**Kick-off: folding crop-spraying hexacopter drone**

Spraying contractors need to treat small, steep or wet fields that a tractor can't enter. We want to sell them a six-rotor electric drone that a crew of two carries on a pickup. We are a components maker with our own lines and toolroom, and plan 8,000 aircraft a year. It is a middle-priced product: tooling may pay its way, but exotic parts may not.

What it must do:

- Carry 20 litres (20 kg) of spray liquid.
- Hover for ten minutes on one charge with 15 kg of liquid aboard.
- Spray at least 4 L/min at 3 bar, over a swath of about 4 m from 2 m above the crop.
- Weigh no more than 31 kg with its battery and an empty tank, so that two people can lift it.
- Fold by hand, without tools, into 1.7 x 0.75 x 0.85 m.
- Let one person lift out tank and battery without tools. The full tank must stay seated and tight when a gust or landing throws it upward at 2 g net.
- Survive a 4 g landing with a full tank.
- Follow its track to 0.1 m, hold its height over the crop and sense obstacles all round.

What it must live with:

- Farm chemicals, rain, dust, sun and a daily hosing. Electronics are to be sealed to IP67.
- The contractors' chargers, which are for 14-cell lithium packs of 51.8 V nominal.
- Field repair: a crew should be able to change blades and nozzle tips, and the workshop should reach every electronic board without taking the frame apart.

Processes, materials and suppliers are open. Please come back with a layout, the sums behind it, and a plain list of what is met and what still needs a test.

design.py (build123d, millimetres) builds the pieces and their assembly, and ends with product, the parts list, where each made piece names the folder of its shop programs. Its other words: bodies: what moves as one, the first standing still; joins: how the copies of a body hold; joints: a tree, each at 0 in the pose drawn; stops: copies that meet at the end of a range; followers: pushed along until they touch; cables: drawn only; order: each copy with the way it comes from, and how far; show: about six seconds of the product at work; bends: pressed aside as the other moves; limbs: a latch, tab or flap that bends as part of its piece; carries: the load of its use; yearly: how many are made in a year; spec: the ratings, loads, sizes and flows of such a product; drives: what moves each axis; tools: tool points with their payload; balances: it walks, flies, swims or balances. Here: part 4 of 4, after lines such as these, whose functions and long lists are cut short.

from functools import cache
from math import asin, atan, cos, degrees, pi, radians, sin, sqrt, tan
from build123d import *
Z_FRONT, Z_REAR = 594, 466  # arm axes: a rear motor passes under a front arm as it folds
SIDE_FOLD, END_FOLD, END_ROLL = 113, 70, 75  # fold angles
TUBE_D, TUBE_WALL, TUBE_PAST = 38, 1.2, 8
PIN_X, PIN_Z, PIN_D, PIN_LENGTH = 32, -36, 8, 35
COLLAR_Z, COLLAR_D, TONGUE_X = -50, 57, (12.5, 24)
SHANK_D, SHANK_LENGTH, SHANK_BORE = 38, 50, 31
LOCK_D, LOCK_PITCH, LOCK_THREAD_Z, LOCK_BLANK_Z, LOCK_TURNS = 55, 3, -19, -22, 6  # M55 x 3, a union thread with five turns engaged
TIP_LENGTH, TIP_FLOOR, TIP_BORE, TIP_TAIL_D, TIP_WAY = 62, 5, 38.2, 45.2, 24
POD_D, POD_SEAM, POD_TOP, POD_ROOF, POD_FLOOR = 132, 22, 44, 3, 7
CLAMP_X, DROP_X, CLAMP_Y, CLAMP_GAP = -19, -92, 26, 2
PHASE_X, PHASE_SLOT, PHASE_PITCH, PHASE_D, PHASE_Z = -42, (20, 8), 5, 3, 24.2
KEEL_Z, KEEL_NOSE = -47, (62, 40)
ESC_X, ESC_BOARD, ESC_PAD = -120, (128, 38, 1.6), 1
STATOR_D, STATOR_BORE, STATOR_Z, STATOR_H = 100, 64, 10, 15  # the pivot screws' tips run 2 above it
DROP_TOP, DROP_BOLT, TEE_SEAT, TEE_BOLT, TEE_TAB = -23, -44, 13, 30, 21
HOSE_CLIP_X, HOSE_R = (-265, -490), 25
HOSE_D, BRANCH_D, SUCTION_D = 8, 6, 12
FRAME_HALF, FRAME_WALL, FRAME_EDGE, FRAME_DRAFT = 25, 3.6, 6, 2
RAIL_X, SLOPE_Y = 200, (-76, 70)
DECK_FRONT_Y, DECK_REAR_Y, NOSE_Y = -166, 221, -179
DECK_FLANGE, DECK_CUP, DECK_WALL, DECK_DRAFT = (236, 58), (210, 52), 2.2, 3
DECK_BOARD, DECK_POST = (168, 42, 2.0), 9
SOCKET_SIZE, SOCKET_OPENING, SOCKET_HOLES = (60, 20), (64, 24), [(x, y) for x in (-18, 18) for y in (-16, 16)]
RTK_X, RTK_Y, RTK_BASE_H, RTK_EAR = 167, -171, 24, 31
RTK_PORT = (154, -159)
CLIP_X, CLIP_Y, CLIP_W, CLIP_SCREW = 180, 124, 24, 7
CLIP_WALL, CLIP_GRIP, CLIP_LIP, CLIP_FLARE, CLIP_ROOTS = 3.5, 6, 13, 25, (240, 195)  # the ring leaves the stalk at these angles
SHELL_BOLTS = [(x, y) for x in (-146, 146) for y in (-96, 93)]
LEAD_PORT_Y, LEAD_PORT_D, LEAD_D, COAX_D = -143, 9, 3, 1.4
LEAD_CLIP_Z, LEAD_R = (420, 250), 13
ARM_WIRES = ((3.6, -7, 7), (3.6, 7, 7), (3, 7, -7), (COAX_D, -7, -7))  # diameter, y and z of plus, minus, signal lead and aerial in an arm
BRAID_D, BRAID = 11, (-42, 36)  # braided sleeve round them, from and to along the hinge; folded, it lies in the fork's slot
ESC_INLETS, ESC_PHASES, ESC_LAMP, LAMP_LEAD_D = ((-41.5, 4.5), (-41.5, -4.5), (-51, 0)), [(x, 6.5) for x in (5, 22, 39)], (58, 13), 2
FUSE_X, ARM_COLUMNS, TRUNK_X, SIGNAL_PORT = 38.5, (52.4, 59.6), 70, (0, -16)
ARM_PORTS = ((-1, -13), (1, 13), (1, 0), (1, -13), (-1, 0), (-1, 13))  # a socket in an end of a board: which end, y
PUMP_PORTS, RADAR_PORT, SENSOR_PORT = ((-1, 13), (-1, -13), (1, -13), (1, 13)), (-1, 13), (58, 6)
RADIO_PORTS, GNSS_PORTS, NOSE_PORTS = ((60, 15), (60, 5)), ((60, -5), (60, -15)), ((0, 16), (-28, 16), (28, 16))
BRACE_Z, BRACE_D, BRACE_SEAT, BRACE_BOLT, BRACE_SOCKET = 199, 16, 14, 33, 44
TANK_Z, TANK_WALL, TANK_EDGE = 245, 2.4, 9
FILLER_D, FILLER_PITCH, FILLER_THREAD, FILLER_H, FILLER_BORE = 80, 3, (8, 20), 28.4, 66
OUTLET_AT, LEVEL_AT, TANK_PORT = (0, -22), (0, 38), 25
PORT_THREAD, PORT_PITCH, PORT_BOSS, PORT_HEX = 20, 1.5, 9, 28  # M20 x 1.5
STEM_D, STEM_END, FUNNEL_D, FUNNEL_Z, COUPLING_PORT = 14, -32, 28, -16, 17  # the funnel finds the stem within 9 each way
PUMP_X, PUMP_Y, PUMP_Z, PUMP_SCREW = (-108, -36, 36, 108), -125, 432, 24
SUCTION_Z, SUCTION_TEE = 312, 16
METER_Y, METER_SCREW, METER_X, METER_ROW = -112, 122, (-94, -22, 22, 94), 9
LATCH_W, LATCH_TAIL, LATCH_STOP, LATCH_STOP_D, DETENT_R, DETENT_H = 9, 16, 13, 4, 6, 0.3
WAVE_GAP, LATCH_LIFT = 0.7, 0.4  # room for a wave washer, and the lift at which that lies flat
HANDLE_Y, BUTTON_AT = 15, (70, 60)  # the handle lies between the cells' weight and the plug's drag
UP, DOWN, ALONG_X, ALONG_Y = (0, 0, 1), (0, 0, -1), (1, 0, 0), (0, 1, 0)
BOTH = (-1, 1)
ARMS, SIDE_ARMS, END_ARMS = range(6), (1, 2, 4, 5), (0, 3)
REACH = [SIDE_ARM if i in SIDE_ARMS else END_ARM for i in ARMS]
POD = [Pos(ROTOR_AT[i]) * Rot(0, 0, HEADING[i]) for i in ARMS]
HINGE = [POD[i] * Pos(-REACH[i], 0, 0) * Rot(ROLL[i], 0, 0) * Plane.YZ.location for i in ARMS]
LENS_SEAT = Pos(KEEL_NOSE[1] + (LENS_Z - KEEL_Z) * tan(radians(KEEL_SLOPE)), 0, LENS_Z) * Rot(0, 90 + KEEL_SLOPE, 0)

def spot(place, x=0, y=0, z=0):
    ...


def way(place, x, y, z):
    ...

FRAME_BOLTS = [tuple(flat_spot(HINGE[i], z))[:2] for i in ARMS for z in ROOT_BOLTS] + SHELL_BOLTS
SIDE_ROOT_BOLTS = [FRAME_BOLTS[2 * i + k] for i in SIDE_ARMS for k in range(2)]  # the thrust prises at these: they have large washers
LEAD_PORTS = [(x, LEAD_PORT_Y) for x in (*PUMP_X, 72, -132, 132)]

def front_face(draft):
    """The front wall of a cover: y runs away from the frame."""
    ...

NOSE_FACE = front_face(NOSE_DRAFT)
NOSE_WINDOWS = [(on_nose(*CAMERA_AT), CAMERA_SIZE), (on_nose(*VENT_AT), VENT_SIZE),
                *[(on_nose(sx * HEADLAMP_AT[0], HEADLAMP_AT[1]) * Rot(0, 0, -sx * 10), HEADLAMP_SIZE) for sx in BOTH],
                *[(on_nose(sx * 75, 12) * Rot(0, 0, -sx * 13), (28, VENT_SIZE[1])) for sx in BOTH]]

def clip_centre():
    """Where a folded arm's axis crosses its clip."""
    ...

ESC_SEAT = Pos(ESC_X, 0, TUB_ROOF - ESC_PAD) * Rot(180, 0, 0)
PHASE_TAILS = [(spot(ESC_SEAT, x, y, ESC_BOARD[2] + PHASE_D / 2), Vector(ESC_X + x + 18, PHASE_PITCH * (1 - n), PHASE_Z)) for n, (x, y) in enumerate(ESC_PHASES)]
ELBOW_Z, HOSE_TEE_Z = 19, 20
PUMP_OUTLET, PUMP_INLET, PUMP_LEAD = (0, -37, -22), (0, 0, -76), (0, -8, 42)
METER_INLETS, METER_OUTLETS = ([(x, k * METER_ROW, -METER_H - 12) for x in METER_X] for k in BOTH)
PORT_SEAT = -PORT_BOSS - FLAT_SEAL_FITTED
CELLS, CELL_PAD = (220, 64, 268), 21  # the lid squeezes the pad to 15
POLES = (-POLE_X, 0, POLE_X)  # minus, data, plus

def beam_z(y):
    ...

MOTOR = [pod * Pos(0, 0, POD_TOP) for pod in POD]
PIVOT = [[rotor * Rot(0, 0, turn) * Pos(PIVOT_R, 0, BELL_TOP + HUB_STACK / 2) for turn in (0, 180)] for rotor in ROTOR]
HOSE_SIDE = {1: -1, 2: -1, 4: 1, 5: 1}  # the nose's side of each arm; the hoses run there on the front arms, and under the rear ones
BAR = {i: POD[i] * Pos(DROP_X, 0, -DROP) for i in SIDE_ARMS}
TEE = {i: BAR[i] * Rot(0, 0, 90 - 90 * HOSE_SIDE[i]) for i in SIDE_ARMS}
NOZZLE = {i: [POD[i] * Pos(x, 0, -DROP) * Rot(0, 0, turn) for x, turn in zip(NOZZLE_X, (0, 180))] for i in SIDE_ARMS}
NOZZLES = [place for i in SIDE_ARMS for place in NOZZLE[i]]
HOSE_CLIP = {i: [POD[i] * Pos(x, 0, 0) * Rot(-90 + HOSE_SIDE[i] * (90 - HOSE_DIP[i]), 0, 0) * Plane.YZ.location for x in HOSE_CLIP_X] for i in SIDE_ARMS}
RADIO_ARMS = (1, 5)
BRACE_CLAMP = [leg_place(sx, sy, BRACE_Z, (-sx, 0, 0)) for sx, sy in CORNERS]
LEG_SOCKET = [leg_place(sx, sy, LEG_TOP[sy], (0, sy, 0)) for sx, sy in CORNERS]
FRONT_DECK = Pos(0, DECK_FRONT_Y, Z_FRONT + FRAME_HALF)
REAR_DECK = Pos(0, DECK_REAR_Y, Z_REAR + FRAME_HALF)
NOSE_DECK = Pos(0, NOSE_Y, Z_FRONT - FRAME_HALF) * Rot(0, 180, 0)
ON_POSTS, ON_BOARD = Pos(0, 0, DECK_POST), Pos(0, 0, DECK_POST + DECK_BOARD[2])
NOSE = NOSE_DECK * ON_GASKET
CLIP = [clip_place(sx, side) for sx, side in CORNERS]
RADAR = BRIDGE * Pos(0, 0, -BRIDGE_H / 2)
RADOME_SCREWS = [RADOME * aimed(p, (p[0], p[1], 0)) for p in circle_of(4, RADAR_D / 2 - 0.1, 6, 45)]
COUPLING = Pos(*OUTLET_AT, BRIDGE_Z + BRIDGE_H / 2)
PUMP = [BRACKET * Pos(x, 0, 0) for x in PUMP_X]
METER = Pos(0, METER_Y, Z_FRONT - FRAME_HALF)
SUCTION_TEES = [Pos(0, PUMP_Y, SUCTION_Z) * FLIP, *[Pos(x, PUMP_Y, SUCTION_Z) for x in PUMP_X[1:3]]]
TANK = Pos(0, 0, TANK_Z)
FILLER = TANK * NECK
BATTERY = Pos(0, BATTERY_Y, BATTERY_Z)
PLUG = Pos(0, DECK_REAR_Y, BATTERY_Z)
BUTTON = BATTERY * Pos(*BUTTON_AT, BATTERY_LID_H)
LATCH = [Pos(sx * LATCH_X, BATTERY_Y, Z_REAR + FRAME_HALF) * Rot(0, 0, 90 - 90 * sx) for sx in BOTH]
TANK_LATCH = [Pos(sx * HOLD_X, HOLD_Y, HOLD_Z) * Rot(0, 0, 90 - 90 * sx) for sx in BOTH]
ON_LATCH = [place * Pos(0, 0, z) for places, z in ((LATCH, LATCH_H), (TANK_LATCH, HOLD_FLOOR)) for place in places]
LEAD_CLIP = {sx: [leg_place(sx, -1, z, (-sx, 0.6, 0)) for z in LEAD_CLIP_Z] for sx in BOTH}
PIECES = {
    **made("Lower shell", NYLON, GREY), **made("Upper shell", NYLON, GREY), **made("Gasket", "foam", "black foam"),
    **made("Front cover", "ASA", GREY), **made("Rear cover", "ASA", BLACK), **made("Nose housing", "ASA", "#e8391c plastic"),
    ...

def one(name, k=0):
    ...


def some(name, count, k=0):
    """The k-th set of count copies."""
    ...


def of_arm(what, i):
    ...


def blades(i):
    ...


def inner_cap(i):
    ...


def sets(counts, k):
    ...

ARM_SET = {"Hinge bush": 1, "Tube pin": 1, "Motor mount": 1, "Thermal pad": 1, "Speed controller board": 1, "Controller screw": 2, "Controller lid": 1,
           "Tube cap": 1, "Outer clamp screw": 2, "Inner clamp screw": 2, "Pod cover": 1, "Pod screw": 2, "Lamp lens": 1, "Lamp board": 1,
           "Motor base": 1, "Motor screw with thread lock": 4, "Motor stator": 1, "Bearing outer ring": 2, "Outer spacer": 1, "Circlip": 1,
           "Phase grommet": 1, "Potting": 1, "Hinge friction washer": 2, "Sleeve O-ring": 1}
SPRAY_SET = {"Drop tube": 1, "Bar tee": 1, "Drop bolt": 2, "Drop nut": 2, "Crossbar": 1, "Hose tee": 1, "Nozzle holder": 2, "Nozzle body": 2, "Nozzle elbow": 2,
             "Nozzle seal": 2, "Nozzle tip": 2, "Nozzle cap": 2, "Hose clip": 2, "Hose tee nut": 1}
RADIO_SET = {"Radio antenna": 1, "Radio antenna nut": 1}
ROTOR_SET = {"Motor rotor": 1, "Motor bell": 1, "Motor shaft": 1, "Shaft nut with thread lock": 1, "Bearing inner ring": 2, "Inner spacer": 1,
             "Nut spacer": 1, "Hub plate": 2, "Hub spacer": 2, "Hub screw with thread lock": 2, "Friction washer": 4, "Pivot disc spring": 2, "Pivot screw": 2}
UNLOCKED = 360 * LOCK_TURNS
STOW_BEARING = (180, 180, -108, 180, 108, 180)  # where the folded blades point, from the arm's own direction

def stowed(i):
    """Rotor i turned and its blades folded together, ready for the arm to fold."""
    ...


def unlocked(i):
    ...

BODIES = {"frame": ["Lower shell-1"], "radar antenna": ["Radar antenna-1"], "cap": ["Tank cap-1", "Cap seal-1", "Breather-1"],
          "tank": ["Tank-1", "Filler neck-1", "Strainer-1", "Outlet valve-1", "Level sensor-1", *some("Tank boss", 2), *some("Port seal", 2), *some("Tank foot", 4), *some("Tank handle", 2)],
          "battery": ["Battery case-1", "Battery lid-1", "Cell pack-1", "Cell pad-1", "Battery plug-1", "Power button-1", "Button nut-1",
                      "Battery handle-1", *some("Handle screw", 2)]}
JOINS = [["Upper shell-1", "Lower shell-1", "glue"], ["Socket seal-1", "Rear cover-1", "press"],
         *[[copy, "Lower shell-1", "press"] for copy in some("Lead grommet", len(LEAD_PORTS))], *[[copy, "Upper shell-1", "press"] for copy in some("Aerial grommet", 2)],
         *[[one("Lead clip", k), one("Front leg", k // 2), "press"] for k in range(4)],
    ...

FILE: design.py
JOINTS = [{"name": "radar scan", "type": "hinge", "on": "frame", "moves": "radar antenna", "at": spot(RADAR, z=-30), "axis": UP},
          {"name": "tank lift", "type": "slide", "on": "frame", "moves": "tank", "at": spot(TANK), "axis": UP, "range": [0, 420], "comes_out": True,
           "after": {"tank latch 1.turn": 90, "tank latch 2.turn": -90}, "holds_by": "hand"},  # two latches lock it down; unlatched, it is lifted by hand
          {"name": "tank cap", "type": "screw", "on": "tank", "moves": "cap", "at": spot(FILLER), "axis": way(FILLER, *UP), "pitch": FILLER_PITCH, "range": [0, 1800], "comes_out": True},
          {"name": "battery lift", "type": "slide", "on": "frame", "moves": "battery", "at": spot(BATTERY), "axis": UP, "range": [0, 200], "comes_out": True,
           "after": {"latch 1.turn": 90, "latch 2.turn": 90}, "holds_by": "hand"}]
DRIVES = [{"joint": "radar scan", "by": ["Radar base-1", "Radar antenna-1"], "rated": 0.03, "peak": 0.08, "speed": 900 * 6}]
STOPS = [{"joint": "battery lift", "at": 0, "between": ["Battery case-1", "Upper shell-1"]}, {"joint": "tank lift", "at": 0, "between": ["Tank-1", "Upper shell-1"]}]
for k, place in enumerate(LATCH):
    BODIES[f"latch {k + 1}"] = [one("Battery latch", k)]
    JOINTS.append({"name": f"latch {k + 1}", "type": "turn-slide", "on": "frame", "moves": f"latch {k + 1}", "at": spot(place), "axis": UP,
                   "range": {"slide": [0, LATCH_LIFT], "turn": [0, 90]}, "after": {f"latch {k + 1}.slide": DETENT_H},
                   "holds_by": [one("Latch wave washer", k), one("Battery latch", k)]})
    STOPS += [{"joint": f"latch {k + 1}.turn", "at": end, "between": [one("Battery latch", k), "Upper shell-1"]} for end in (0, 90)]
BENDS = [[one("Latch wave washer", k), one("Battery latch", k)] for k in range(len(LATCH))]
for k, (place, turn) in enumerate(zip(TANK_LATCH, ([0, 90], [-90, 0]))):  # both noses swing to the rear
    name, latch, washer = f"tank latch {k + 1}", one("Tank latch", k), one("Latch wave washer", len(LATCH) + k)
    BODIES[name] = [latch]
    JOINTS.append({"name": name, "type": "turn-slide", "on": "frame", "moves": name, "at": spot(place), "axis": UP,
                   "range": {"slide": [0, LATCH_LIFT], "turn": turn}, "after": {f"{name}.slide": DETENT_H}, "holds_by": [washer, latch]})
    STOPS += [{"joint": f"{name}.turn", "at": end, "between": [latch, "Upper shell-1"]} for end in turn]
    BENDS.append([washer, latch])
LIMBS, FOLLOWERS = [], []
for k, i in enumerate((4, 5, 2, 1)):  # each clip and the arm that lifts its jaw
    (x, z), jaw = clip_centre(), f"clip jaw {k + 1}"
    LIMBS.append({"name": jaw, "of": one("Arm clip", k), "box": [(x - TUBE_D, -CLIP_W, z), (x + TUBE_D, CLIP_W, z + TUBE_D)],
                  "at": spot(CLIP[k], x - (TUBE_D + CLIP_WALL) / 2, 0, z), "axis": way(CLIP[k], 0, -1, 0), "range": [0, 11]})
    FOLLOWERS.append({"joint": jaw, "between": [jaw, of_arm("arm tube", i)], "toward": -1})
for k in range(len(PUMP)):
    BODIES[f"pump shaft {k + 1}"] = [one("Pump shaft", k)]
    JOINTS.append({"name": f"pump {k + 1}", "type": "hinge", "on": "frame", "moves": f"pump shaft {k + 1}", "at": spot(PUMP[k]), "axis": UP})
    DRIVES.append({"joint": f"pump {k + 1}", "by": [one("Pump", k), one("Pump shaft", k)], "rated": 0.06, "peak": 0.15, "speed": 3000 * 6})
for i in ARMS:
    n, fold = i + 1, SIDE_FOLD if i in SIDE_ARMS else END_FOLD
    root, tip, arm_tube_copy = (of_arm(what, i) for what in ("hinge root", "hinge tip", "arm tube"))
    BODIES[f"arm {n}"] = [tip, arm_tube_copy, inner_cap(i), *sets(ARM_SET, i)]
    BODIES[f"sleeve {n}"] = [one("Lock sleeve", i)]
    BODIES[f"rotor {n}"] = sets(ROTOR_SET, i)
    # The bush is sold oversize for its reamed hole, and is drawn as fitted
    JOINS += [[arm_tube_copy, tip, "glue"], [one("Tube pin", i), tip, "press"], [one("Hinge bush", i), tip, "press"], [one("Hinge pin", i), root, "press"],
              [one("Tube cap", i), arm_tube_copy, "clamp"], [one("Lamp lens", i), one("Pod cover", i), "glue"], [one("Lamp board", i), one("Lamp lens", i), "glue"],
              [one("Motor stator", i), one("Motor base", i), "glue"], [one("Motor rotor", i), one("Motor bell", i), "press"], [one("Motor shaft", i), one("Motor bell", i), "press"],
              [one("Thermal pad", i), one("Motor mount", i), "glue"], [one("Phase grommet", i), one("Motor mount", i), "press"],
              *[[copy, one("Motor base", i), "press"] for copy in some("Bearing outer ring", 2, i)],
              [one("Root seal", i), root, "press"], [one("Potting", i), one("Motor mount", i), "glue"],
              *[[copy, tip, "glue"] for copy in some("Hinge friction washer", 2, i)]]
    first = {**stowed(i), **unlocked(i)}
    if i in SIDE_ARMS:
        k = SIDE_ARMS.index(i)
        BODIES[f"arm {n}"] += sets(SPRAY_SET, k)
        JOINS += [[one("Crossbar", k), one("Bar tee", k), "glue"],
                  *[[copy, one("Crossbar", k), "glue"] for copy in some("Nozzle holder", 2, k)],
                  *[[copy, arm_tube_copy, "press"] for copy in some("Hose clip", 2, k)]]
    if i in RADIO_ARMS:  # a front arm folds back after the rear arm on its side has folded forward
        BODIES[f"arm {n}"] += sets(RADIO_SET, RADIO_ARMS.index(i))
        behind = {1: 2, 5: 4}[i]
        first = {**stowed(behind), **unlocked(behind), **first, f"fold {behind + 1}": SIDE_FOLD}
    # The sleeve's thread runs on the root; once off it, the sleeve rides on the arm, so its joint is hung on the arm
    JOINTS += [{"name": f"fold {n}", "type": "hinge", "on": "frame", "moves": f"arm {n}", "at": spot(HINGE[i], PIN_X, 0, PIN_Z), "axis": way(HINGE[i], *ALONG_Y),
                "range": [0, fold], "after": first, "holds_by": [tip, root]},
               {"name": f"lock {n}", "type": "screw", "on": f"arm {n}", "moves": f"sleeve {n}", "at": spot(HINGE[i]), "axis": way(HINGE[i], *UP),
                "pitch": LOCK_PITCH, "range": [0, UNLOCKED], "comes_out": True},
               {"name": f"rotor {n}", "type": "hinge", "on": f"arm {n}", "moves": f"rotor {n}", "at": spot(MOTOR[i], z=STATOR_Z), "axis": UP}]
    STOPS += [{"joint": f"fold {n}", "at": end, "between": [tip, root]} for end in (0, fold)]
    DRIVES.append({"joint": f"rotor {n}", "by": [one("Motor stator", i), one("Motor rotor", i)], "rated": 3.5, "peak": 6, "speed": 3400 * 6})
    for letter, copy, pivot, washer in zip("ab", blades(i), PIVOT[i], some("Friction washer", 4, i)[::2]):
        BODIES[f"blade {n}{letter}"] = [copy]
        JOINTS.append({"name": f"blade {n}{letter}", "type": "hinge", "on": f"rotor {n}", "moves": f"blade {n}{letter}", "at": spot(pivot), "axis": UP,
                       "range": [-115, 115], "holds_by": [washer, copy]})


# ---------------------------------------------------------------- order of assembly
def put(what, come_from=None, travel=60):
    step = {"put": [what] if isinstance(what, str) else what}
    return {**step, "from": come_from, "travel": travel} if come_from else step


def group(name, *steps):
    return {"group": name, "steps": list(steps)}


def motor_steps(i):
    lower, upper = ([one(f"Bearing {which} ring", 2 * i + k) for which in ("outer", "inner")] for k in range(2))
    return group(f"motor {i + 1}", put(one("Motor base", i)), put(upper, DOWN), put([one("Outer spacer", i), one("Inner spacer", i)], DOWN),
                 put(lower, DOWN), put(one("Circlip", i), DOWN), put(one("Motor stator", i), UP),
                 group(f"bell {i + 1}", put(one("Motor bell", i)), put(one("Motor rotor", i), DOWN), put(one("Motor shaft", i), UP)),
                 put(f"@bell {i + 1}", UP), put(one("Nut spacer", i), DOWN), put(one("Shaft nut with thread lock", i), DOWN))


def spray_bar_steps(i):
    k, out = SIDE_ARMS.index(i), way(POD[i], *ALONG_X)
    return group(f"spray bar {i + 1}", put(one("Bar tee", k)), put(one("Crossbar", k), -out, 110), put(one("Nozzle holder", 2 * k), out), put(one("Nozzle holder", 2 * k + 1), -out),
                 *[put([one(f"Nozzle {part}", 2 * k + n) for part in ("body", "tip", "cap")], DOWN) for n in range(2)],
                 put(some("Nozzle seal", 2, k), UP), put(some("Nozzle elbow", 2, k), UP),
                 put(one("Hose tee", k), UP), put(one("Hose tee nut", k), DOWN), put(one("Drop tube", k), UP), put(one("Drop clamp", k), UP),
                 put(some("Drop bolt", 2, k), out), put(some("Drop nut", 2, k), -out))


def arm_steps(i):
    n, out, pin, lens = i + 1, way(POD[i], *ALONG_X), way(HINGE[i], *ALONG_Y), way(POD[i] * LENS_SEAT, *UP)
    radio = [put(one(name, RADIO_ARMS.index(i)), side) for name, side in zip(RADIO_SET, (DOWN, UP))] if i in RADIO_ARMS else []
    clips = [put(copy, out, 520) for copy in reversed(some("Hose clip", 2, SIDE_ARMS.index(i)))] if i in SIDE_ARMS else []
    below = [spray_bar_steps(i), put(f"@spray bar {n}", DOWN)] if i in SIDE_ARMS else [put(inner_cap(i), DOWN)]
    return group(
        f"arm {n}", put(of_arm("hinge tip", i)), put(one("Hinge bush", i), pin), put(of_arm("arm tube", i), out, 70), put(one("Tube pin", i), pin),
        *[put(copy, pin * k) for copy, k in zip(some("Hinge friction washer", 2, i), BOTH)], put(one("Sleeve O-ring", i), out, REACH[i]),
        put(of_arm("hinge root", i), -out), put(one("Hinge pin", i), pin), put(one("Root seal", i), -out), put(one("Lock sleeve", i), out, REACH[i] + 40), *clips,
        group(f"pod {n}", put(one("Motor mount", i)), motor_steps(i), put(f"@motor {n}", UP), put(some("Motor screw with thread lock", 4, i), DOWN),
              put([one("Thermal pad", i), one("Phase grommet", i)], DOWN),
              put(one("Speed controller board", i), DOWN), put(some("Controller screw", 2, i), DOWN), {"put": [one("Potting", i)], "in_place": "poured"}),
        put(one("Controller lid", i), UP), put(f"@pod {n}", UP), put(one("Tube cap", i), DOWN), put(some("Outer clamp screw", 2, i), DOWN),
        *below, put(some("Inner clamp screw", 2, i), DOWN),
        group(f"pod cover {n}", put(one("Pod cover", i)), group(f"lamp {n}", put(one("Lamp lens", i)), put(one("Lamp board", i), -lens)), put(f"@lamp {n}", lens), *radio),
        put(f"@pod cover {n}", DOWN, 80), put(some("Pod screw", 2, i), DOWN))


def gear_steps(k):
    steps = [put(one("Skid", k))]
    sockets = (("Right hand leg socket-1", "Left hand leg socket-1"), ("Left hand leg socket-2", "Right hand leg socket-2"))[k]
    for n, name in enumerate(("Front leg", "Rear leg")):
        steps.append(put(one(name, k), way(LEG_SOCKET[2 * k + n], *UP)))
    steps += [put(copy, way(LEG_SOCKET[2 * k], *UP), 280) for copy in reversed(some("Lead clip", 2, k))]
    for n, socket in enumerate(sockets):
        c = 2 * k + n
        along, side = way(LEG_SOCKET[c], *UP), way(BRACE_CLAMP[c], *ALONG_Y)
        steps += [put(one("Skid shoe", c), (0, BOTH[n], 0)), put(one("Right hand brace clamp", c), side), put(one("Left hand brace clamp", c), -side),
                  put(one("Pinch screw", c), side), put(one("Pinch nut", c), -side), put(socket, along),
                  put(one("Leg bolt", c), way(LEG_SOCKET[c], *ALONG_Y)), put(one("Leg nut", c), way(LEG_SOCKET[c], 0, -1, 0), 30)]
    return group(("left gear", "right gear")[k], *steps)


def frame_nut_steps():
    """Washers and nuts under the arm roots come from the nose and the tail, the other nuts through the tank's well."""
    nuts = dict(zip(FRAME_BOLTS, some("Frame nut", len(FRAME_BOLTS))))
    washers = dict(zip(SIDE_ROOT_BOLTS, some("Root washer", len(SIDE_ROOT_BOLTS), 1)))
    roots = [{"put": [copy for point, copy in kind.items() if point not in SHELL_BOLTS and sy * point[1] > 0], "path": [[0, 0, -30], [0, sy * 150, 0], [0, 0, -300]]}
             for kind in (washers, nuts) for sy in BOTH]
    return roots + [{"put": [nuts[x, y]], "path": [[0, 0, -14], [-x / 3, -y / 2, 0], [0, 0, 350]]} for x, y in SHELL_BOLTS]


NOSE_OUT = way(NOSE * NOSE_FACE.location, *UP)
ORDER = [
    gear_steps(0), put("@left gear"), put(some("Brace", 2), ALONG_X), gear_steps(1), put("@right gear", ALONG_X),
    *[put(one(name, c), way(BRACE_CLAMP[c], 0, side, 0)) for c in range(4) for name, side in (("Brace screw", 1), ("Brace nut", -1))],
    group("radar", put(["Radar base-1", "Radar antenna-1"]), put("Radar O-ring-1", DOWN, 110), put("Radar cover-1", DOWN, 110),
          *[put(one("Radar cover screw", k), way(place, *UP)) for k, place in enumerate(RADOME_SCREWS)],
          group("bridge", put("Radar bridge-1"), put("Tank coupling-1", UP), put("Coupling bolt-1", DOWN)), put("@bridge", UP), put(some("Radar bolt", 2), UP)),
    put("@radar", DOWN), put(some("Bridge bolt", 2), DOWN), put(some("Bridge nut", 2), UP),
    group("belly", put("Lower shell-1"), put(some("Leg insert", 8), UP, 100), put(some("Lead grommet", len(LEAD_PORTS)), DOWN), put("Flow meter-1", DOWN),
          put(some("Meter screw", 2), DOWN), put(["Arm clip-1", "Arm clip-3"], DOWN), put(some("Clip screw", 2) + some("Clip screw", 2, 2), DOWN)),
    put("@belly", UP, 200), put(some("Leg screw", 8), DOWN),
    *[step for i in ARMS for step in (arm_steps(i), put(f"@arm {i + 1}", UP))],
    put("Upper shell-1", UP, 200), put(some("Aerial grommet", 2), UP), put(some("Bolt sleeve", len(FRAME_BOLTS)), UP, 80), put(some("Root washer", len(SIDE_ROOT_BOLTS)), UP),
    put(some("Frame bolt", len(FRAME_BOLTS)), UP, 80), *frame_nut_steps(),
    group("pumps", put("Pump bracket-1"), put("Bracket web-1", ALONG_Y), *[put([one("Pump", k), one("Pump shaft", k)], DOWN) for k in range(4)], put(some("Pump screw", 8), UP)),
    {"put": ["@pumps"], "path": [[0, 0, -15], [0, -250, 0]]}, put(some("Bracket screw", 4), DOWN), put(some("Suction tee", 3), (0, -1, 0)),
    group("power module", put("Power board-1"), put("Battery socket-1", UP)), put("@power module", UP), put("Spray board-1", UP),
    put(some("Board screw", 8) + some("Socket screw", 4), UP),
    put("Flight board-1", DOWN), put(some("Board screw", 4, 2), DOWN), put(some("Gasket", 2), UP),
    group("front cover", put("Front cover-1"), put(["Hump vent-1", *some("Cover vent", 2)], front_face(DECK_DRAFT).z_dir)), put("@front cover", UP),
    put("Rear cover-1", UP, 90), put(some("Cover screw", 8), UP), put("Socket seal-1", UP), put("Blade seal-1", UP),
    group("nose", put("Nose housing-1"), put(["Camera-1", "Centre vent-1", *some("Headlamp", 2), *some("Side vent", 2)], NOSE_OUT)),
    {"put": ["Gasket-3"], "path": [[0, 0, -24], [0, -120, 0]]}, {"put": ["@nose"], "path": [[0, 0, -24], [0, -12, 0], [0, 0, -17], [0, -120, 0]]},
    put(some("Cover screw", 4, 2), DOWN),
    *[step for k in range(2) for step in (group(f"antenna {k + 1}", put(one("Antenna base", k)), put(one("RTK antenna", k), UP), put(one("RTK antenna nut", k), DOWN)),
                                          put(f"@antenna {k + 1}", UP))],
    put(some("Antenna base screw", 4), UP),
    group("battery", put("Battery case-1"), put("Cell pack-1", UP, 270), put("Battery plug-1", UP), put("Cell pad-1", UP),
          group("battery lid", put("Battery lid-1"), put("Battery handle-1", UP), put(some("Handle screw", 2), DOWN), put("Power button-1", UP),
                put("Button nut-1", DOWN)), put("@battery lid", UP)),
    put("@battery", UP, 350), *[{"put": [one("Battery latch", k)], "path": [[0, 0, 12], [sx * 120, 0, 0]]} for k, sx in enumerate(BOTH)],
    put(some("Tank latch", 2), UP), *[put(some(name, len(ON_LATCH)), UP) for name in ("Latch wave washer", "Latch washer", "Latch screw")],
    put(["Arm clip-2", "Arm clip-4"], UP), put(some("Clip screw", 2, 1) + some("Clip screw", 2, 3), UP),
    group("tank", put("Tank-1"), put("Filler neck-1", way(FILLER, *UP)), put(some("Tank handle", 2), UP), put(some("Tank foot", 4) + some("Tank boss", 2), DOWN), put(some("Port seal", 2), DOWN),
          put(["Outlet valve-1", "Level sensor-1"], DOWN, 90), put("Strainer-1", way(FILLER, *UP), 70),
          group("cap", put("Tank cap-1"), put("Cap seal-1", way(FILLER, *DOWN)), put("Breather-1", way(FILLER, *UP))), put("@cap", way(FILLER, *UP))),
    put("@tank", UP, 500),  # its latches stand open for this, and are then turned shut
    put(some("Hub plate", 12)[::2], UP), put(some("Friction washer", 24)[::2], UP), put([copy for i in ARMS for copy in blades(i)], UP),
    put(some("Friction washer", 24)[1::2] + some("Hub spacer", 12), UP), put(some("Hub plate", 12)[1::2], UP), put(some("Pivot disc spring", 12), UP),
    put(some("Pivot screw", 12), UP), put(some("Hub screw with thread lock", 12), UP),
]


# ---------------------------------------------------------------- harness and hoses
# Rails:
#   51.8 V, 105 to 125 A in hover, 285 A for seconds: cell pack (protection, gauge, fuse, thermistor, power button) - plug - socket - power board.
#   51.8 V, 28 A rated and 47 A peak, six times: 60 A fuse - XT60 - two 12 AWG leads through the hinge - speed controller - three phase leads - stator.
#   51.8 V, 3 A fused, twice: power board - four-core trunk with the payload CAN - spray board and flight board.
#   12 V, 1 A, on each speed controller: gate drivers and fused pod lamp, 0.15 A. On the spray board: fused flow meter, 0.25 A.
#   On the flight board, three converters of 1 A, each behind its own fuse: 5 V for processor, sensors, radio and RTK receiver alone, 0.7 A;
#   12 V for the radar, 0.5 A; 12 V for headlamps and camera, 0.35 A. 3.3 V, 0.15 A, beside each processor.
# Motors and sensors:
#   rotors 1 to 6: sensorless speed controller in the pod; no brake, no encoder. Its four-core signal lead carries the motor CAN, on which nothing
#   else hangs, and a throttle pulse of its own as a backup; both come from the flight board by the ten-core signal trunk.
#   pumps 1 to 4: built-in drivers, four-core lead each (fused supply, speed command, tacho) from the spray board.
#   flow meter and level sensor: spray board. Radar, camera, headlamps, RTK and radio antennas: flight board. Radar, meter and spray board share the payload CAN.
#   battery: charge, current, cell voltages and temperature come by the middle blade and the signal trunk; the flight board also measures the rail.
# Liquid: tank - coupling - tees - four pumps - flow meter, on the pressure side - arms - nozzles, each with a bleed screw.
# Each lamp's lead is soldered to its board under silicone, and a sealed plug in the pod parts it; silicone and plug are left out.
# The controllers' leads are soldered and potted in. Every other end has a keyed plug, reached by lifting a cover; the plug is left out
# Stop: the handset stops the motors over the radio; the battery's button opens its protection switch.
def run(d, finish, *points, radius=None):
    """A lead through (body, point) corners, each rounded to three diameters where there is room."""
    bodies, spots = [body for body, point in points], [Vector(point) for body, point in points]
    legs = [b - a for a, b in zip(spots, spots[1:])]
    want = [0, *[(radius or 3.3 * d) * tan(radians(a.get_angle(b)) / 2) for a, b in zip(legs, legs[1:])], 0]
    share = [min(1, (leg.length - 0.5) / max(a + b, 0.01)) for leg, a, b in zip(legs, want, want[1:])]
    through = [[bodies[0], spots[0], legs[0].normalized()]]
    for k in range(1, len(legs)):
        back, before, after = want[k] * min(share[k - 1], share[k]), legs[k - 1].normalized(), legs[k].normalized()
        through += [[bodies[k], spots[k] - before * back, before], [bodies[k], spots[k] + after * back, after]] if back > 1.5 else [[bodies[k], spots[k], (before + after).normalized()]]
    return {"d": d, "finish": finish, "through": through + [[bodies[-1], spots[-1], legs[-1].normalized()]]}


def on(body, place, *points):
    return [(body, spot(place, *point)) for point in points]


def fixed(*points):
    return [("frame", point) for point in points]


def arched(deck, port, height, top, down, z):
    """From an upright socket on a deck's board, over the board's end and through the window at down, to the level z inside the frame."""
    below = spot(deck, *down)
    return on("frame", deck * ON_BOARD, (*port, height), (*port, top), (*down, top)) + fixed((below.X, below.Y, z))


def from_edge(deck, end, y, z):
    """From a socket in an end of a deck's board through the window, to the level z inside the frame."""
    edge = DECK_BOARD[0] / 2 - 2
    below = spot(deck, end * (edge + 14), y)
    return on("frame", deck * ON_BOARD, (end * edge, y, 2.6), (end * (edge + 14), y, 2.6)) + fixed((below.X, below.Y, z))


def along_rail(sx, dx, dz):
    """From the rear beam up the inside of a rail to the front beam."""
    return fixed(*[(sx * (x + dx), y, beam_z(y) + dz) for x, y in ((122, 222), (133, 190), (133, 150), (163, 118), (163, SLOPE_Y[1]), (163, SLOPE_Y[0]), (163, -112), (131, -138))])


def through_arm(i, y, z):
    """Through the root's seal and, bundled in a sleeve, across the hinge. Each loose turn in the tube gives 30 of slack; a side arm's fold takes 42, an end arm's 27."""
    split_x, steps = -REACH[i], 12 if i in SIDE_ARMS else 6
    coil = [spot(Rot(60 * k, 0, 0), split_x + TIP_LENGTH + 14 + 15 * k, 1.3 * y, 1.3 * z) for k in range(steps + 1)]
    entry = split_x + COLLAR_Z - SHANK_LENGTH - (18 if i in SIDE_ARMS else 13)
    return (on("frame", POD[i], (entry, y, z), (split_x + COLLAR_Z - 12, y, z), (split_x + BRAID[0] - 4, 0.3 * y, 0.3 * z))
            + on(f"arm {i + 1}", POD[i], (split_x + 14, 0.3 * y, 0.3 * z), (split_x + BRAID[1] + 4, 0.3 * y, 0.3 * z), (split_x + TIP_LENGTH, y, z), *coil))


RED, DARK, SIGNAL, HOSE = "red rubber", "black rubber", "grey rubber", "#d8bd72 plastic"
CABLES = []

for i, (sx, row) in enumerate(ARM_PORTS):
    arm = f"arm {i + 1}"
    for n, (finish, (d, y, z)) in enumerate(zip((RED, DARK, SIGNAL), ARM_WIRES)):
        dz = (3, -1, -11)[n] if i in RADIO_ARMS else z
        if finish == SIGNAL:
            start = from_edge(REAR_DECK, sx, row, Z_REAR + dz)
        else:
            start = arched(REAR_DECK, (sx * ARM_COLUMNS[n], row), 15, 36 - 4.5 * n, (sx * (92 - 4.5 * n), row + 4.5), Z_REAR + dz)
        if i in (2, 4):
            between = fixed((sx * 122, 216 + 3 * n, Z_REAR + z), (sx * 131, 196, Z_REAR + z))
        elif i == 3:
            between = fixed((52 - 4 * n, 196 + 3 * n, Z_REAR + z))
        else:
            between = along_rail(sx, 0 if i else 4 * n - 4, dz) + ([] if i else fixed((-70, -162 - 4 * n, Z_FRONT + z)))
        end = spot(ESC_SEAT, *ESC_INLETS[n], ESC_BOARD[2])
        CABLES.append(run(d, finish, *start, *between, *through_arm(i, y, z), *on(arm, POD[i], (end.X - 25, end.Y, -2), (end.X, end.Y, -2), end)))
    CABLES.append(run(BRAID_D, "black fabric", *on("frame", HINGE[i], (0, 0, BRAID[0])), *on(arm, HINGE[i], (0, 0, 14), (0, 0, BRAID[1]))))
    for start, end in PHASE_TAILS:
        CABLES.append(run(PHASE_D, DARK, *on(arm, POD[i], start, end, (PHASE_X, end.Y, PHASE_Z), (PHASE_X, end.Y, POD_TOP + STATOR_Z - 4))))
    start = spot(ESC_SEAT, *ESC_LAMP, ESC_BOARD[2])
    over = [(x, y, PHASE_Z) for x, y in ((start.X, start.Y), (-45, -16), (-28, -37), (12, -36))]
    CABLES.append(run(LAMP_LEAD_D, SIGNAL, *on(arm, POD[i], start, *over, (22, -8, 14)), *on(arm, POD[i] * LENS_SEAT, (0, 0, -26), (0, 0, -2.8))))
for i, sx, radio, gnss in zip(RADIO_ARMS, (1, -1), RADIO_PORTS[::-1], GNSS_PORTS):
    CABLES.append(run(COAX_D, DARK, *arched(NOSE_DECK, radio, 1.5, 8, (-sx * 89, 8), Z_FRONT - 7), *through_arm(i, *ARM_WIRES[3][1:]),
                      *on(f"arm {i + 1}", POD[i], (16, -7, -7), (16, 0, -30), (0, 0, -30), (0, 0, KEEL_Z + 8))))
    CABLES.append(run(COAX_D, DARK, *arched(NOSE_DECK, gnss, 1.5, 8, (-sx * 89, -10), Z_FRONT + 12),
                      *fixed((sx * 136, -152, Z_FRONT + 12), (sx * RTK_PORT[0], RTK_PORT[1], Z_FRONT + 17), (sx * RTK_PORT[0], RTK_PORT[1], Z_FRONT + 32),
                             (sx * RTK_X, RTK_Y, Z_FRONT + 32), (sx * RTK_X, RTK_Y, Z_FRONT + FRAME_HALF + RTK_BASE_H - 9))))
for sx, deck in zip(BOTH, (FRONT_DECK, NOSE_DECK)):  # supply trunks
    CABLES.append(run(4, DARK, *arched(REAR_DECK, (sx * TRUNK_X, 0), 7, 22, (sx * 97, -4.5), Z_REAR + 1), *along_rail(sx, 5, 1), *from_edge(deck, -1, 0, Z_FRONT + 1)[::-1]))
CABLES.append(run(4, SIGNAL, *arched(REAR_DECK, SIGNAL_PORT, 4, 27, (-96, -17.3), Z_REAR - 5), *along_rail(-1, 6, -5), *from_edge(NOSE_DECK, 1, 0, Z_FRONT - 5)[::-1]))
for pump, port, (x, y), inlet in zip(PUMP, PUMP_PORTS, LEAD_PORTS, METER_INLETS):
    CABLES.append(run(3, DARK, *from_edge(FRONT_DECK, *port, Z_FRONT + 12), *fixed((x, y, Z_FRONT - 8), (x, y, 520)), *on("frame", pump, (*PUMP_LEAD[:2], 62), PUMP_LEAD)))
    CABLES.append(run(HOSE_D, HOSE, *on("frame", pump, PUMP_OUTLET, (*PUMP_OUTLET[:2], 8)), *fixed((inlet[0], -146, 464), (inlet[0], -146, 486)),
                      *on("frame", METER, Vector(inlet) - (0, 0, 13), inlet)))
CABLES.append(run(3, DARK, *arched(FRONT_DECK, SENSOR_PORT, 4, 15, (89, SENSOR_PORT[1]), Z_FRONT + 8),
                  *fixed((*LEAD_PORTS[4], Z_FRONT - 8), (*LEAD_PORTS[4], 550), (LEAD_PORTS[4][0], METER_Y - 17, 550))))
LEG_LEADS = {-1: (arched(FRONT_DECK, (-SENSOR_PORT[0], SENSOR_PORT[1]), 4, 15, (-89, SENSOR_PORT[1]), Z_FRONT - 4), on("frame", COUPLING, (-50, 0, 10), (-13, 0, 10))),
             1: (from_edge(NOSE_DECK, *RADAR_PORT, Z_FRONT - 4), on("frame", RADAR, (62, -8, 9), (36, 0, 0)))}
for sx, (start, end) in LEG_LEADS.items():  # down the front legs to the level sensor's contacts and to the radar
    port = (sx * LEAD_PORTS[6][0], LEAD_PORT_Y)
    upper, lower = LEAD_CLIP[sx]
    CABLES.append(run(LEAD_D, DARK, *start, *fixed((*port, Z_FRONT - 4), (*port, 545), (sx * 137, -86, 500)),
                      *on("frame", upper, (LEAD_R + 14, 0, 30), (LEAD_R, 0, 14), (LEAD_R, 0, 4)), *on("frame", lower, (LEAD_R, 0, -4), (LEAD_R, 0, -16)),
                      *fixed((sx * 185, -82, BRACE_Z + 17), (sx * 160, -93, BRACE_Z), (sx * 90, -93, BRACE_Z)), *end))
for window, port in zip((0, 2, 3), NOSE_PORTS):  # camera and headlamps
    back = spot(NOSE * NOSE_WINDOWS[window][0], z=-12 if window else -20)
    start = spot(NOSE_DECK * ON_BOARD, *port, 4)
    CABLES.append(run(2.4, SIGNAL, *fixed(start, (start.X, start.Y, 530), (back.X, NOSE_Y + 12, 515), (back.X, NOSE_Y + 12, back.Z), back)))
CABLES.append(run(3, DARK, *on("tank", TANK, (0, LEVEL_AT[1] - PORT_HEX / 2, PORT_SEAT - 2), (0, OUTLET_AT[1] + PORT_HEX / 2, PORT_SEAT - 2))))
for x, d, finish in zip(POLES, (8, 2.4, 8), (DARK, SIGNAL, RED)):
    CABLES.append(run(d, finish, *on("battery", BATTERY, (x, CELLS[1] / 2, 8)), *on("battery", PLUG, (x, -SOCKET_SIZE[1] / 2 - 3, 8))))
CABLES.append(run(2.4, SIGNAL, *on("battery", BUTTON, (0, 0, -16), (0, 0, -28), (0, CELLS[1] / 2 - BUTTON_AT[1], -28))))
CABLES.append(run(SUCTION_D, HOSE, *on("frame", COUPLING, (0, -26, COUPLING_PORT), (0, -50, COUPLING_PORT)), *on("frame", SUCTION_TEES[0], (0, 0, 54), (0, 0, SUCTION_TEE))))
# Three tees hang in the suction hoses; the short lengths between them are drawn as one hose from pump 1 to pump 4
CABLES.append(run(SUCTION_D, HOSE, *on("frame", PUMP[0], PUMP_INLET), *fixed(*[(x, PUMP_Y, SUCTION_Z) for x in PUMP_X[::3]]), *on("frame", PUMP[3], PUMP_INLET)))
for tee, pump in zip(SUCTION_TEES[1:], PUMP[1:3]):
    CABLES.append(run(SUCTION_D, HOSE, *on("frame", tee, (0, 0, SUCTION_TEE)), *on("frame", pump, PUMP_INLET)))
for i, outlet in zip(SIDE_ARMS, reversed(METER_OUTLETS)):
    arm, sx, start = f"arm {i + 1}", -HOSE_SIDE[i], spot(METER, *outlet)
    eye = spot(POD[i].inverse() * HOSE_CLIP[i][0], HOSE_R)
    if i in RADIO_ARMS:
        free = ((abs(start.X), start.Y, 490), (124, -132, 484), (126, -180, 506), (180, -235, 560))
        curl = ((-65, abs(eye.Y), eye.Z), (12, 27, -42), (22, TEE_TAB, -120), (0, TEE_TAB, -200))
    else:
        free = ((abs(start.X), start.Y, 470), (137, -101, 455), (139, -40, 450), (147, 60, 422), (150, 170, 422))
        curl = ((-140, 0, eye.Z), (-90, 5, -36), (-48, 11, -62), (-16, 17, -104), (0, TEE_TAB, -160))
    CABLES.append(run(HOSE_D, HOSE, *fixed(start, *[(sx * x, y, z) for x, y, z in free]),
                      *on(arm, POD[i], (-590, 1.65 * eye.Y, 1.65 * eye.Z), (-520, eye.Y, eye.Z), (HOSE_CLIP_X[1], eye.Y, eye.Z), eye,
                          *[(DROP_X + x, HOSE_SIDE[i] * y, z) for x, y, z in curl]), *on(arm, TEE[i], (0, TEE_TAB, 40)), radius=70 if i in RADIO_ARMS else 36))
    for nozzle, k in zip(NOZZLE[i], (1, -1)):
        y = HOSE_SIDE[i] * TEE_TAB
        CABLES.append(run(BRANCH_D, HOSE, *on(arm, BAR[i], (k * 17, y, HOSE_TEE_Z), (k * 27, y, HOSE_TEE_Z)), *on(arm, nozzle, (-30, 0, ELBOW_Z), (-20, 0, ELBOW_Z)), radius=30))


# ---------------------------------------------------------------- show
SPUN = 360 * 6
RUNNING = {**{f"rotor {i + 1}": (1, -1)[i % 2] * SPUN for i in ARMS}, "radar scan": SPUN / 2, **{f"pump {k + 1}": SPUN for k in range(len(PUMP))}}
PARKED = {joint: RUNNING.get(joint, 0) + value for i in ARMS for joint, value in {**stowed(i), **unlocked(i)}.items()}


def blades_ahead(i):
    return {f"rotor {i + 1}": PARKED[f"rotor {i + 1}"] - STOW_BEARING[i]}


SHOW = [
    {"move": RUNNING, "light": True, "seconds": 3.5, "steady": True},
    {"move": PARKED, "seconds": 0.8},
    {"move": {"fold 3": SIDE_FOLD, "fold 4": END_FOLD}, "seconds": 0.7},
    {"move": blades_ahead(2), "seconds": 0.3},
    {"move": {"fold 5": SIDE_FOLD}, "seconds": 0.7},
    {"move": blades_ahead(4), "seconds": 0.3},
    {"move": {"fold 1": END_FOLD, "fold 2": SIDE_FOLD, "fold 6": SIDE_FOLD}, "seconds": 1},
]

product = {
    "name": "Folding crop-spraying hexacopter drone",
    "yearly": 8000,
    "pieces": PIECES, "bodies": BODIES, "joins": JOINS, "joints": JOINTS, "stops": STOPS, "drives": DRIVES,
    "limbs": LIMBS, "followers": FOLLOWERS, "bends": BENDS,
    "cables": CABLES, "order": ORDER, "balances": True,
    "tools": [{"on": "Tank-1", "at": spot(TANK, z=TANK_WALL), "payload_kg": 20}],
    "carries": [{"on": ["Tank-1"], "newtons": 200}],
    "show": SHOW,
    "spec": {"grams": 29100,  # 22.7 kg, with leads and hoses, and a battery of 6.4 kg
             "size": [2509, 2213, 749], "volts": 51.8, "watts": 5500, "run_hours": 0.16,  # hovering with 15 kg of liquid
             "rpm": 2500, "use": "outdoor, wet",
             "flows": [{"of": "water", "bar": 3, "in": spot(TANK, *OUTLET_AT, 4), "out": spot(NOZZLES[0], z=-20)}],
             "loads": [{"on": "Motor mount-2", "newtons": 132, "way": UP, "at": spot(MOTOR[1])},  # full thrust of one rotor
                       {"on": "Tank-1", "newtons": 451, "way": UP}]},  # a jolt throws the full tank against its latches
}
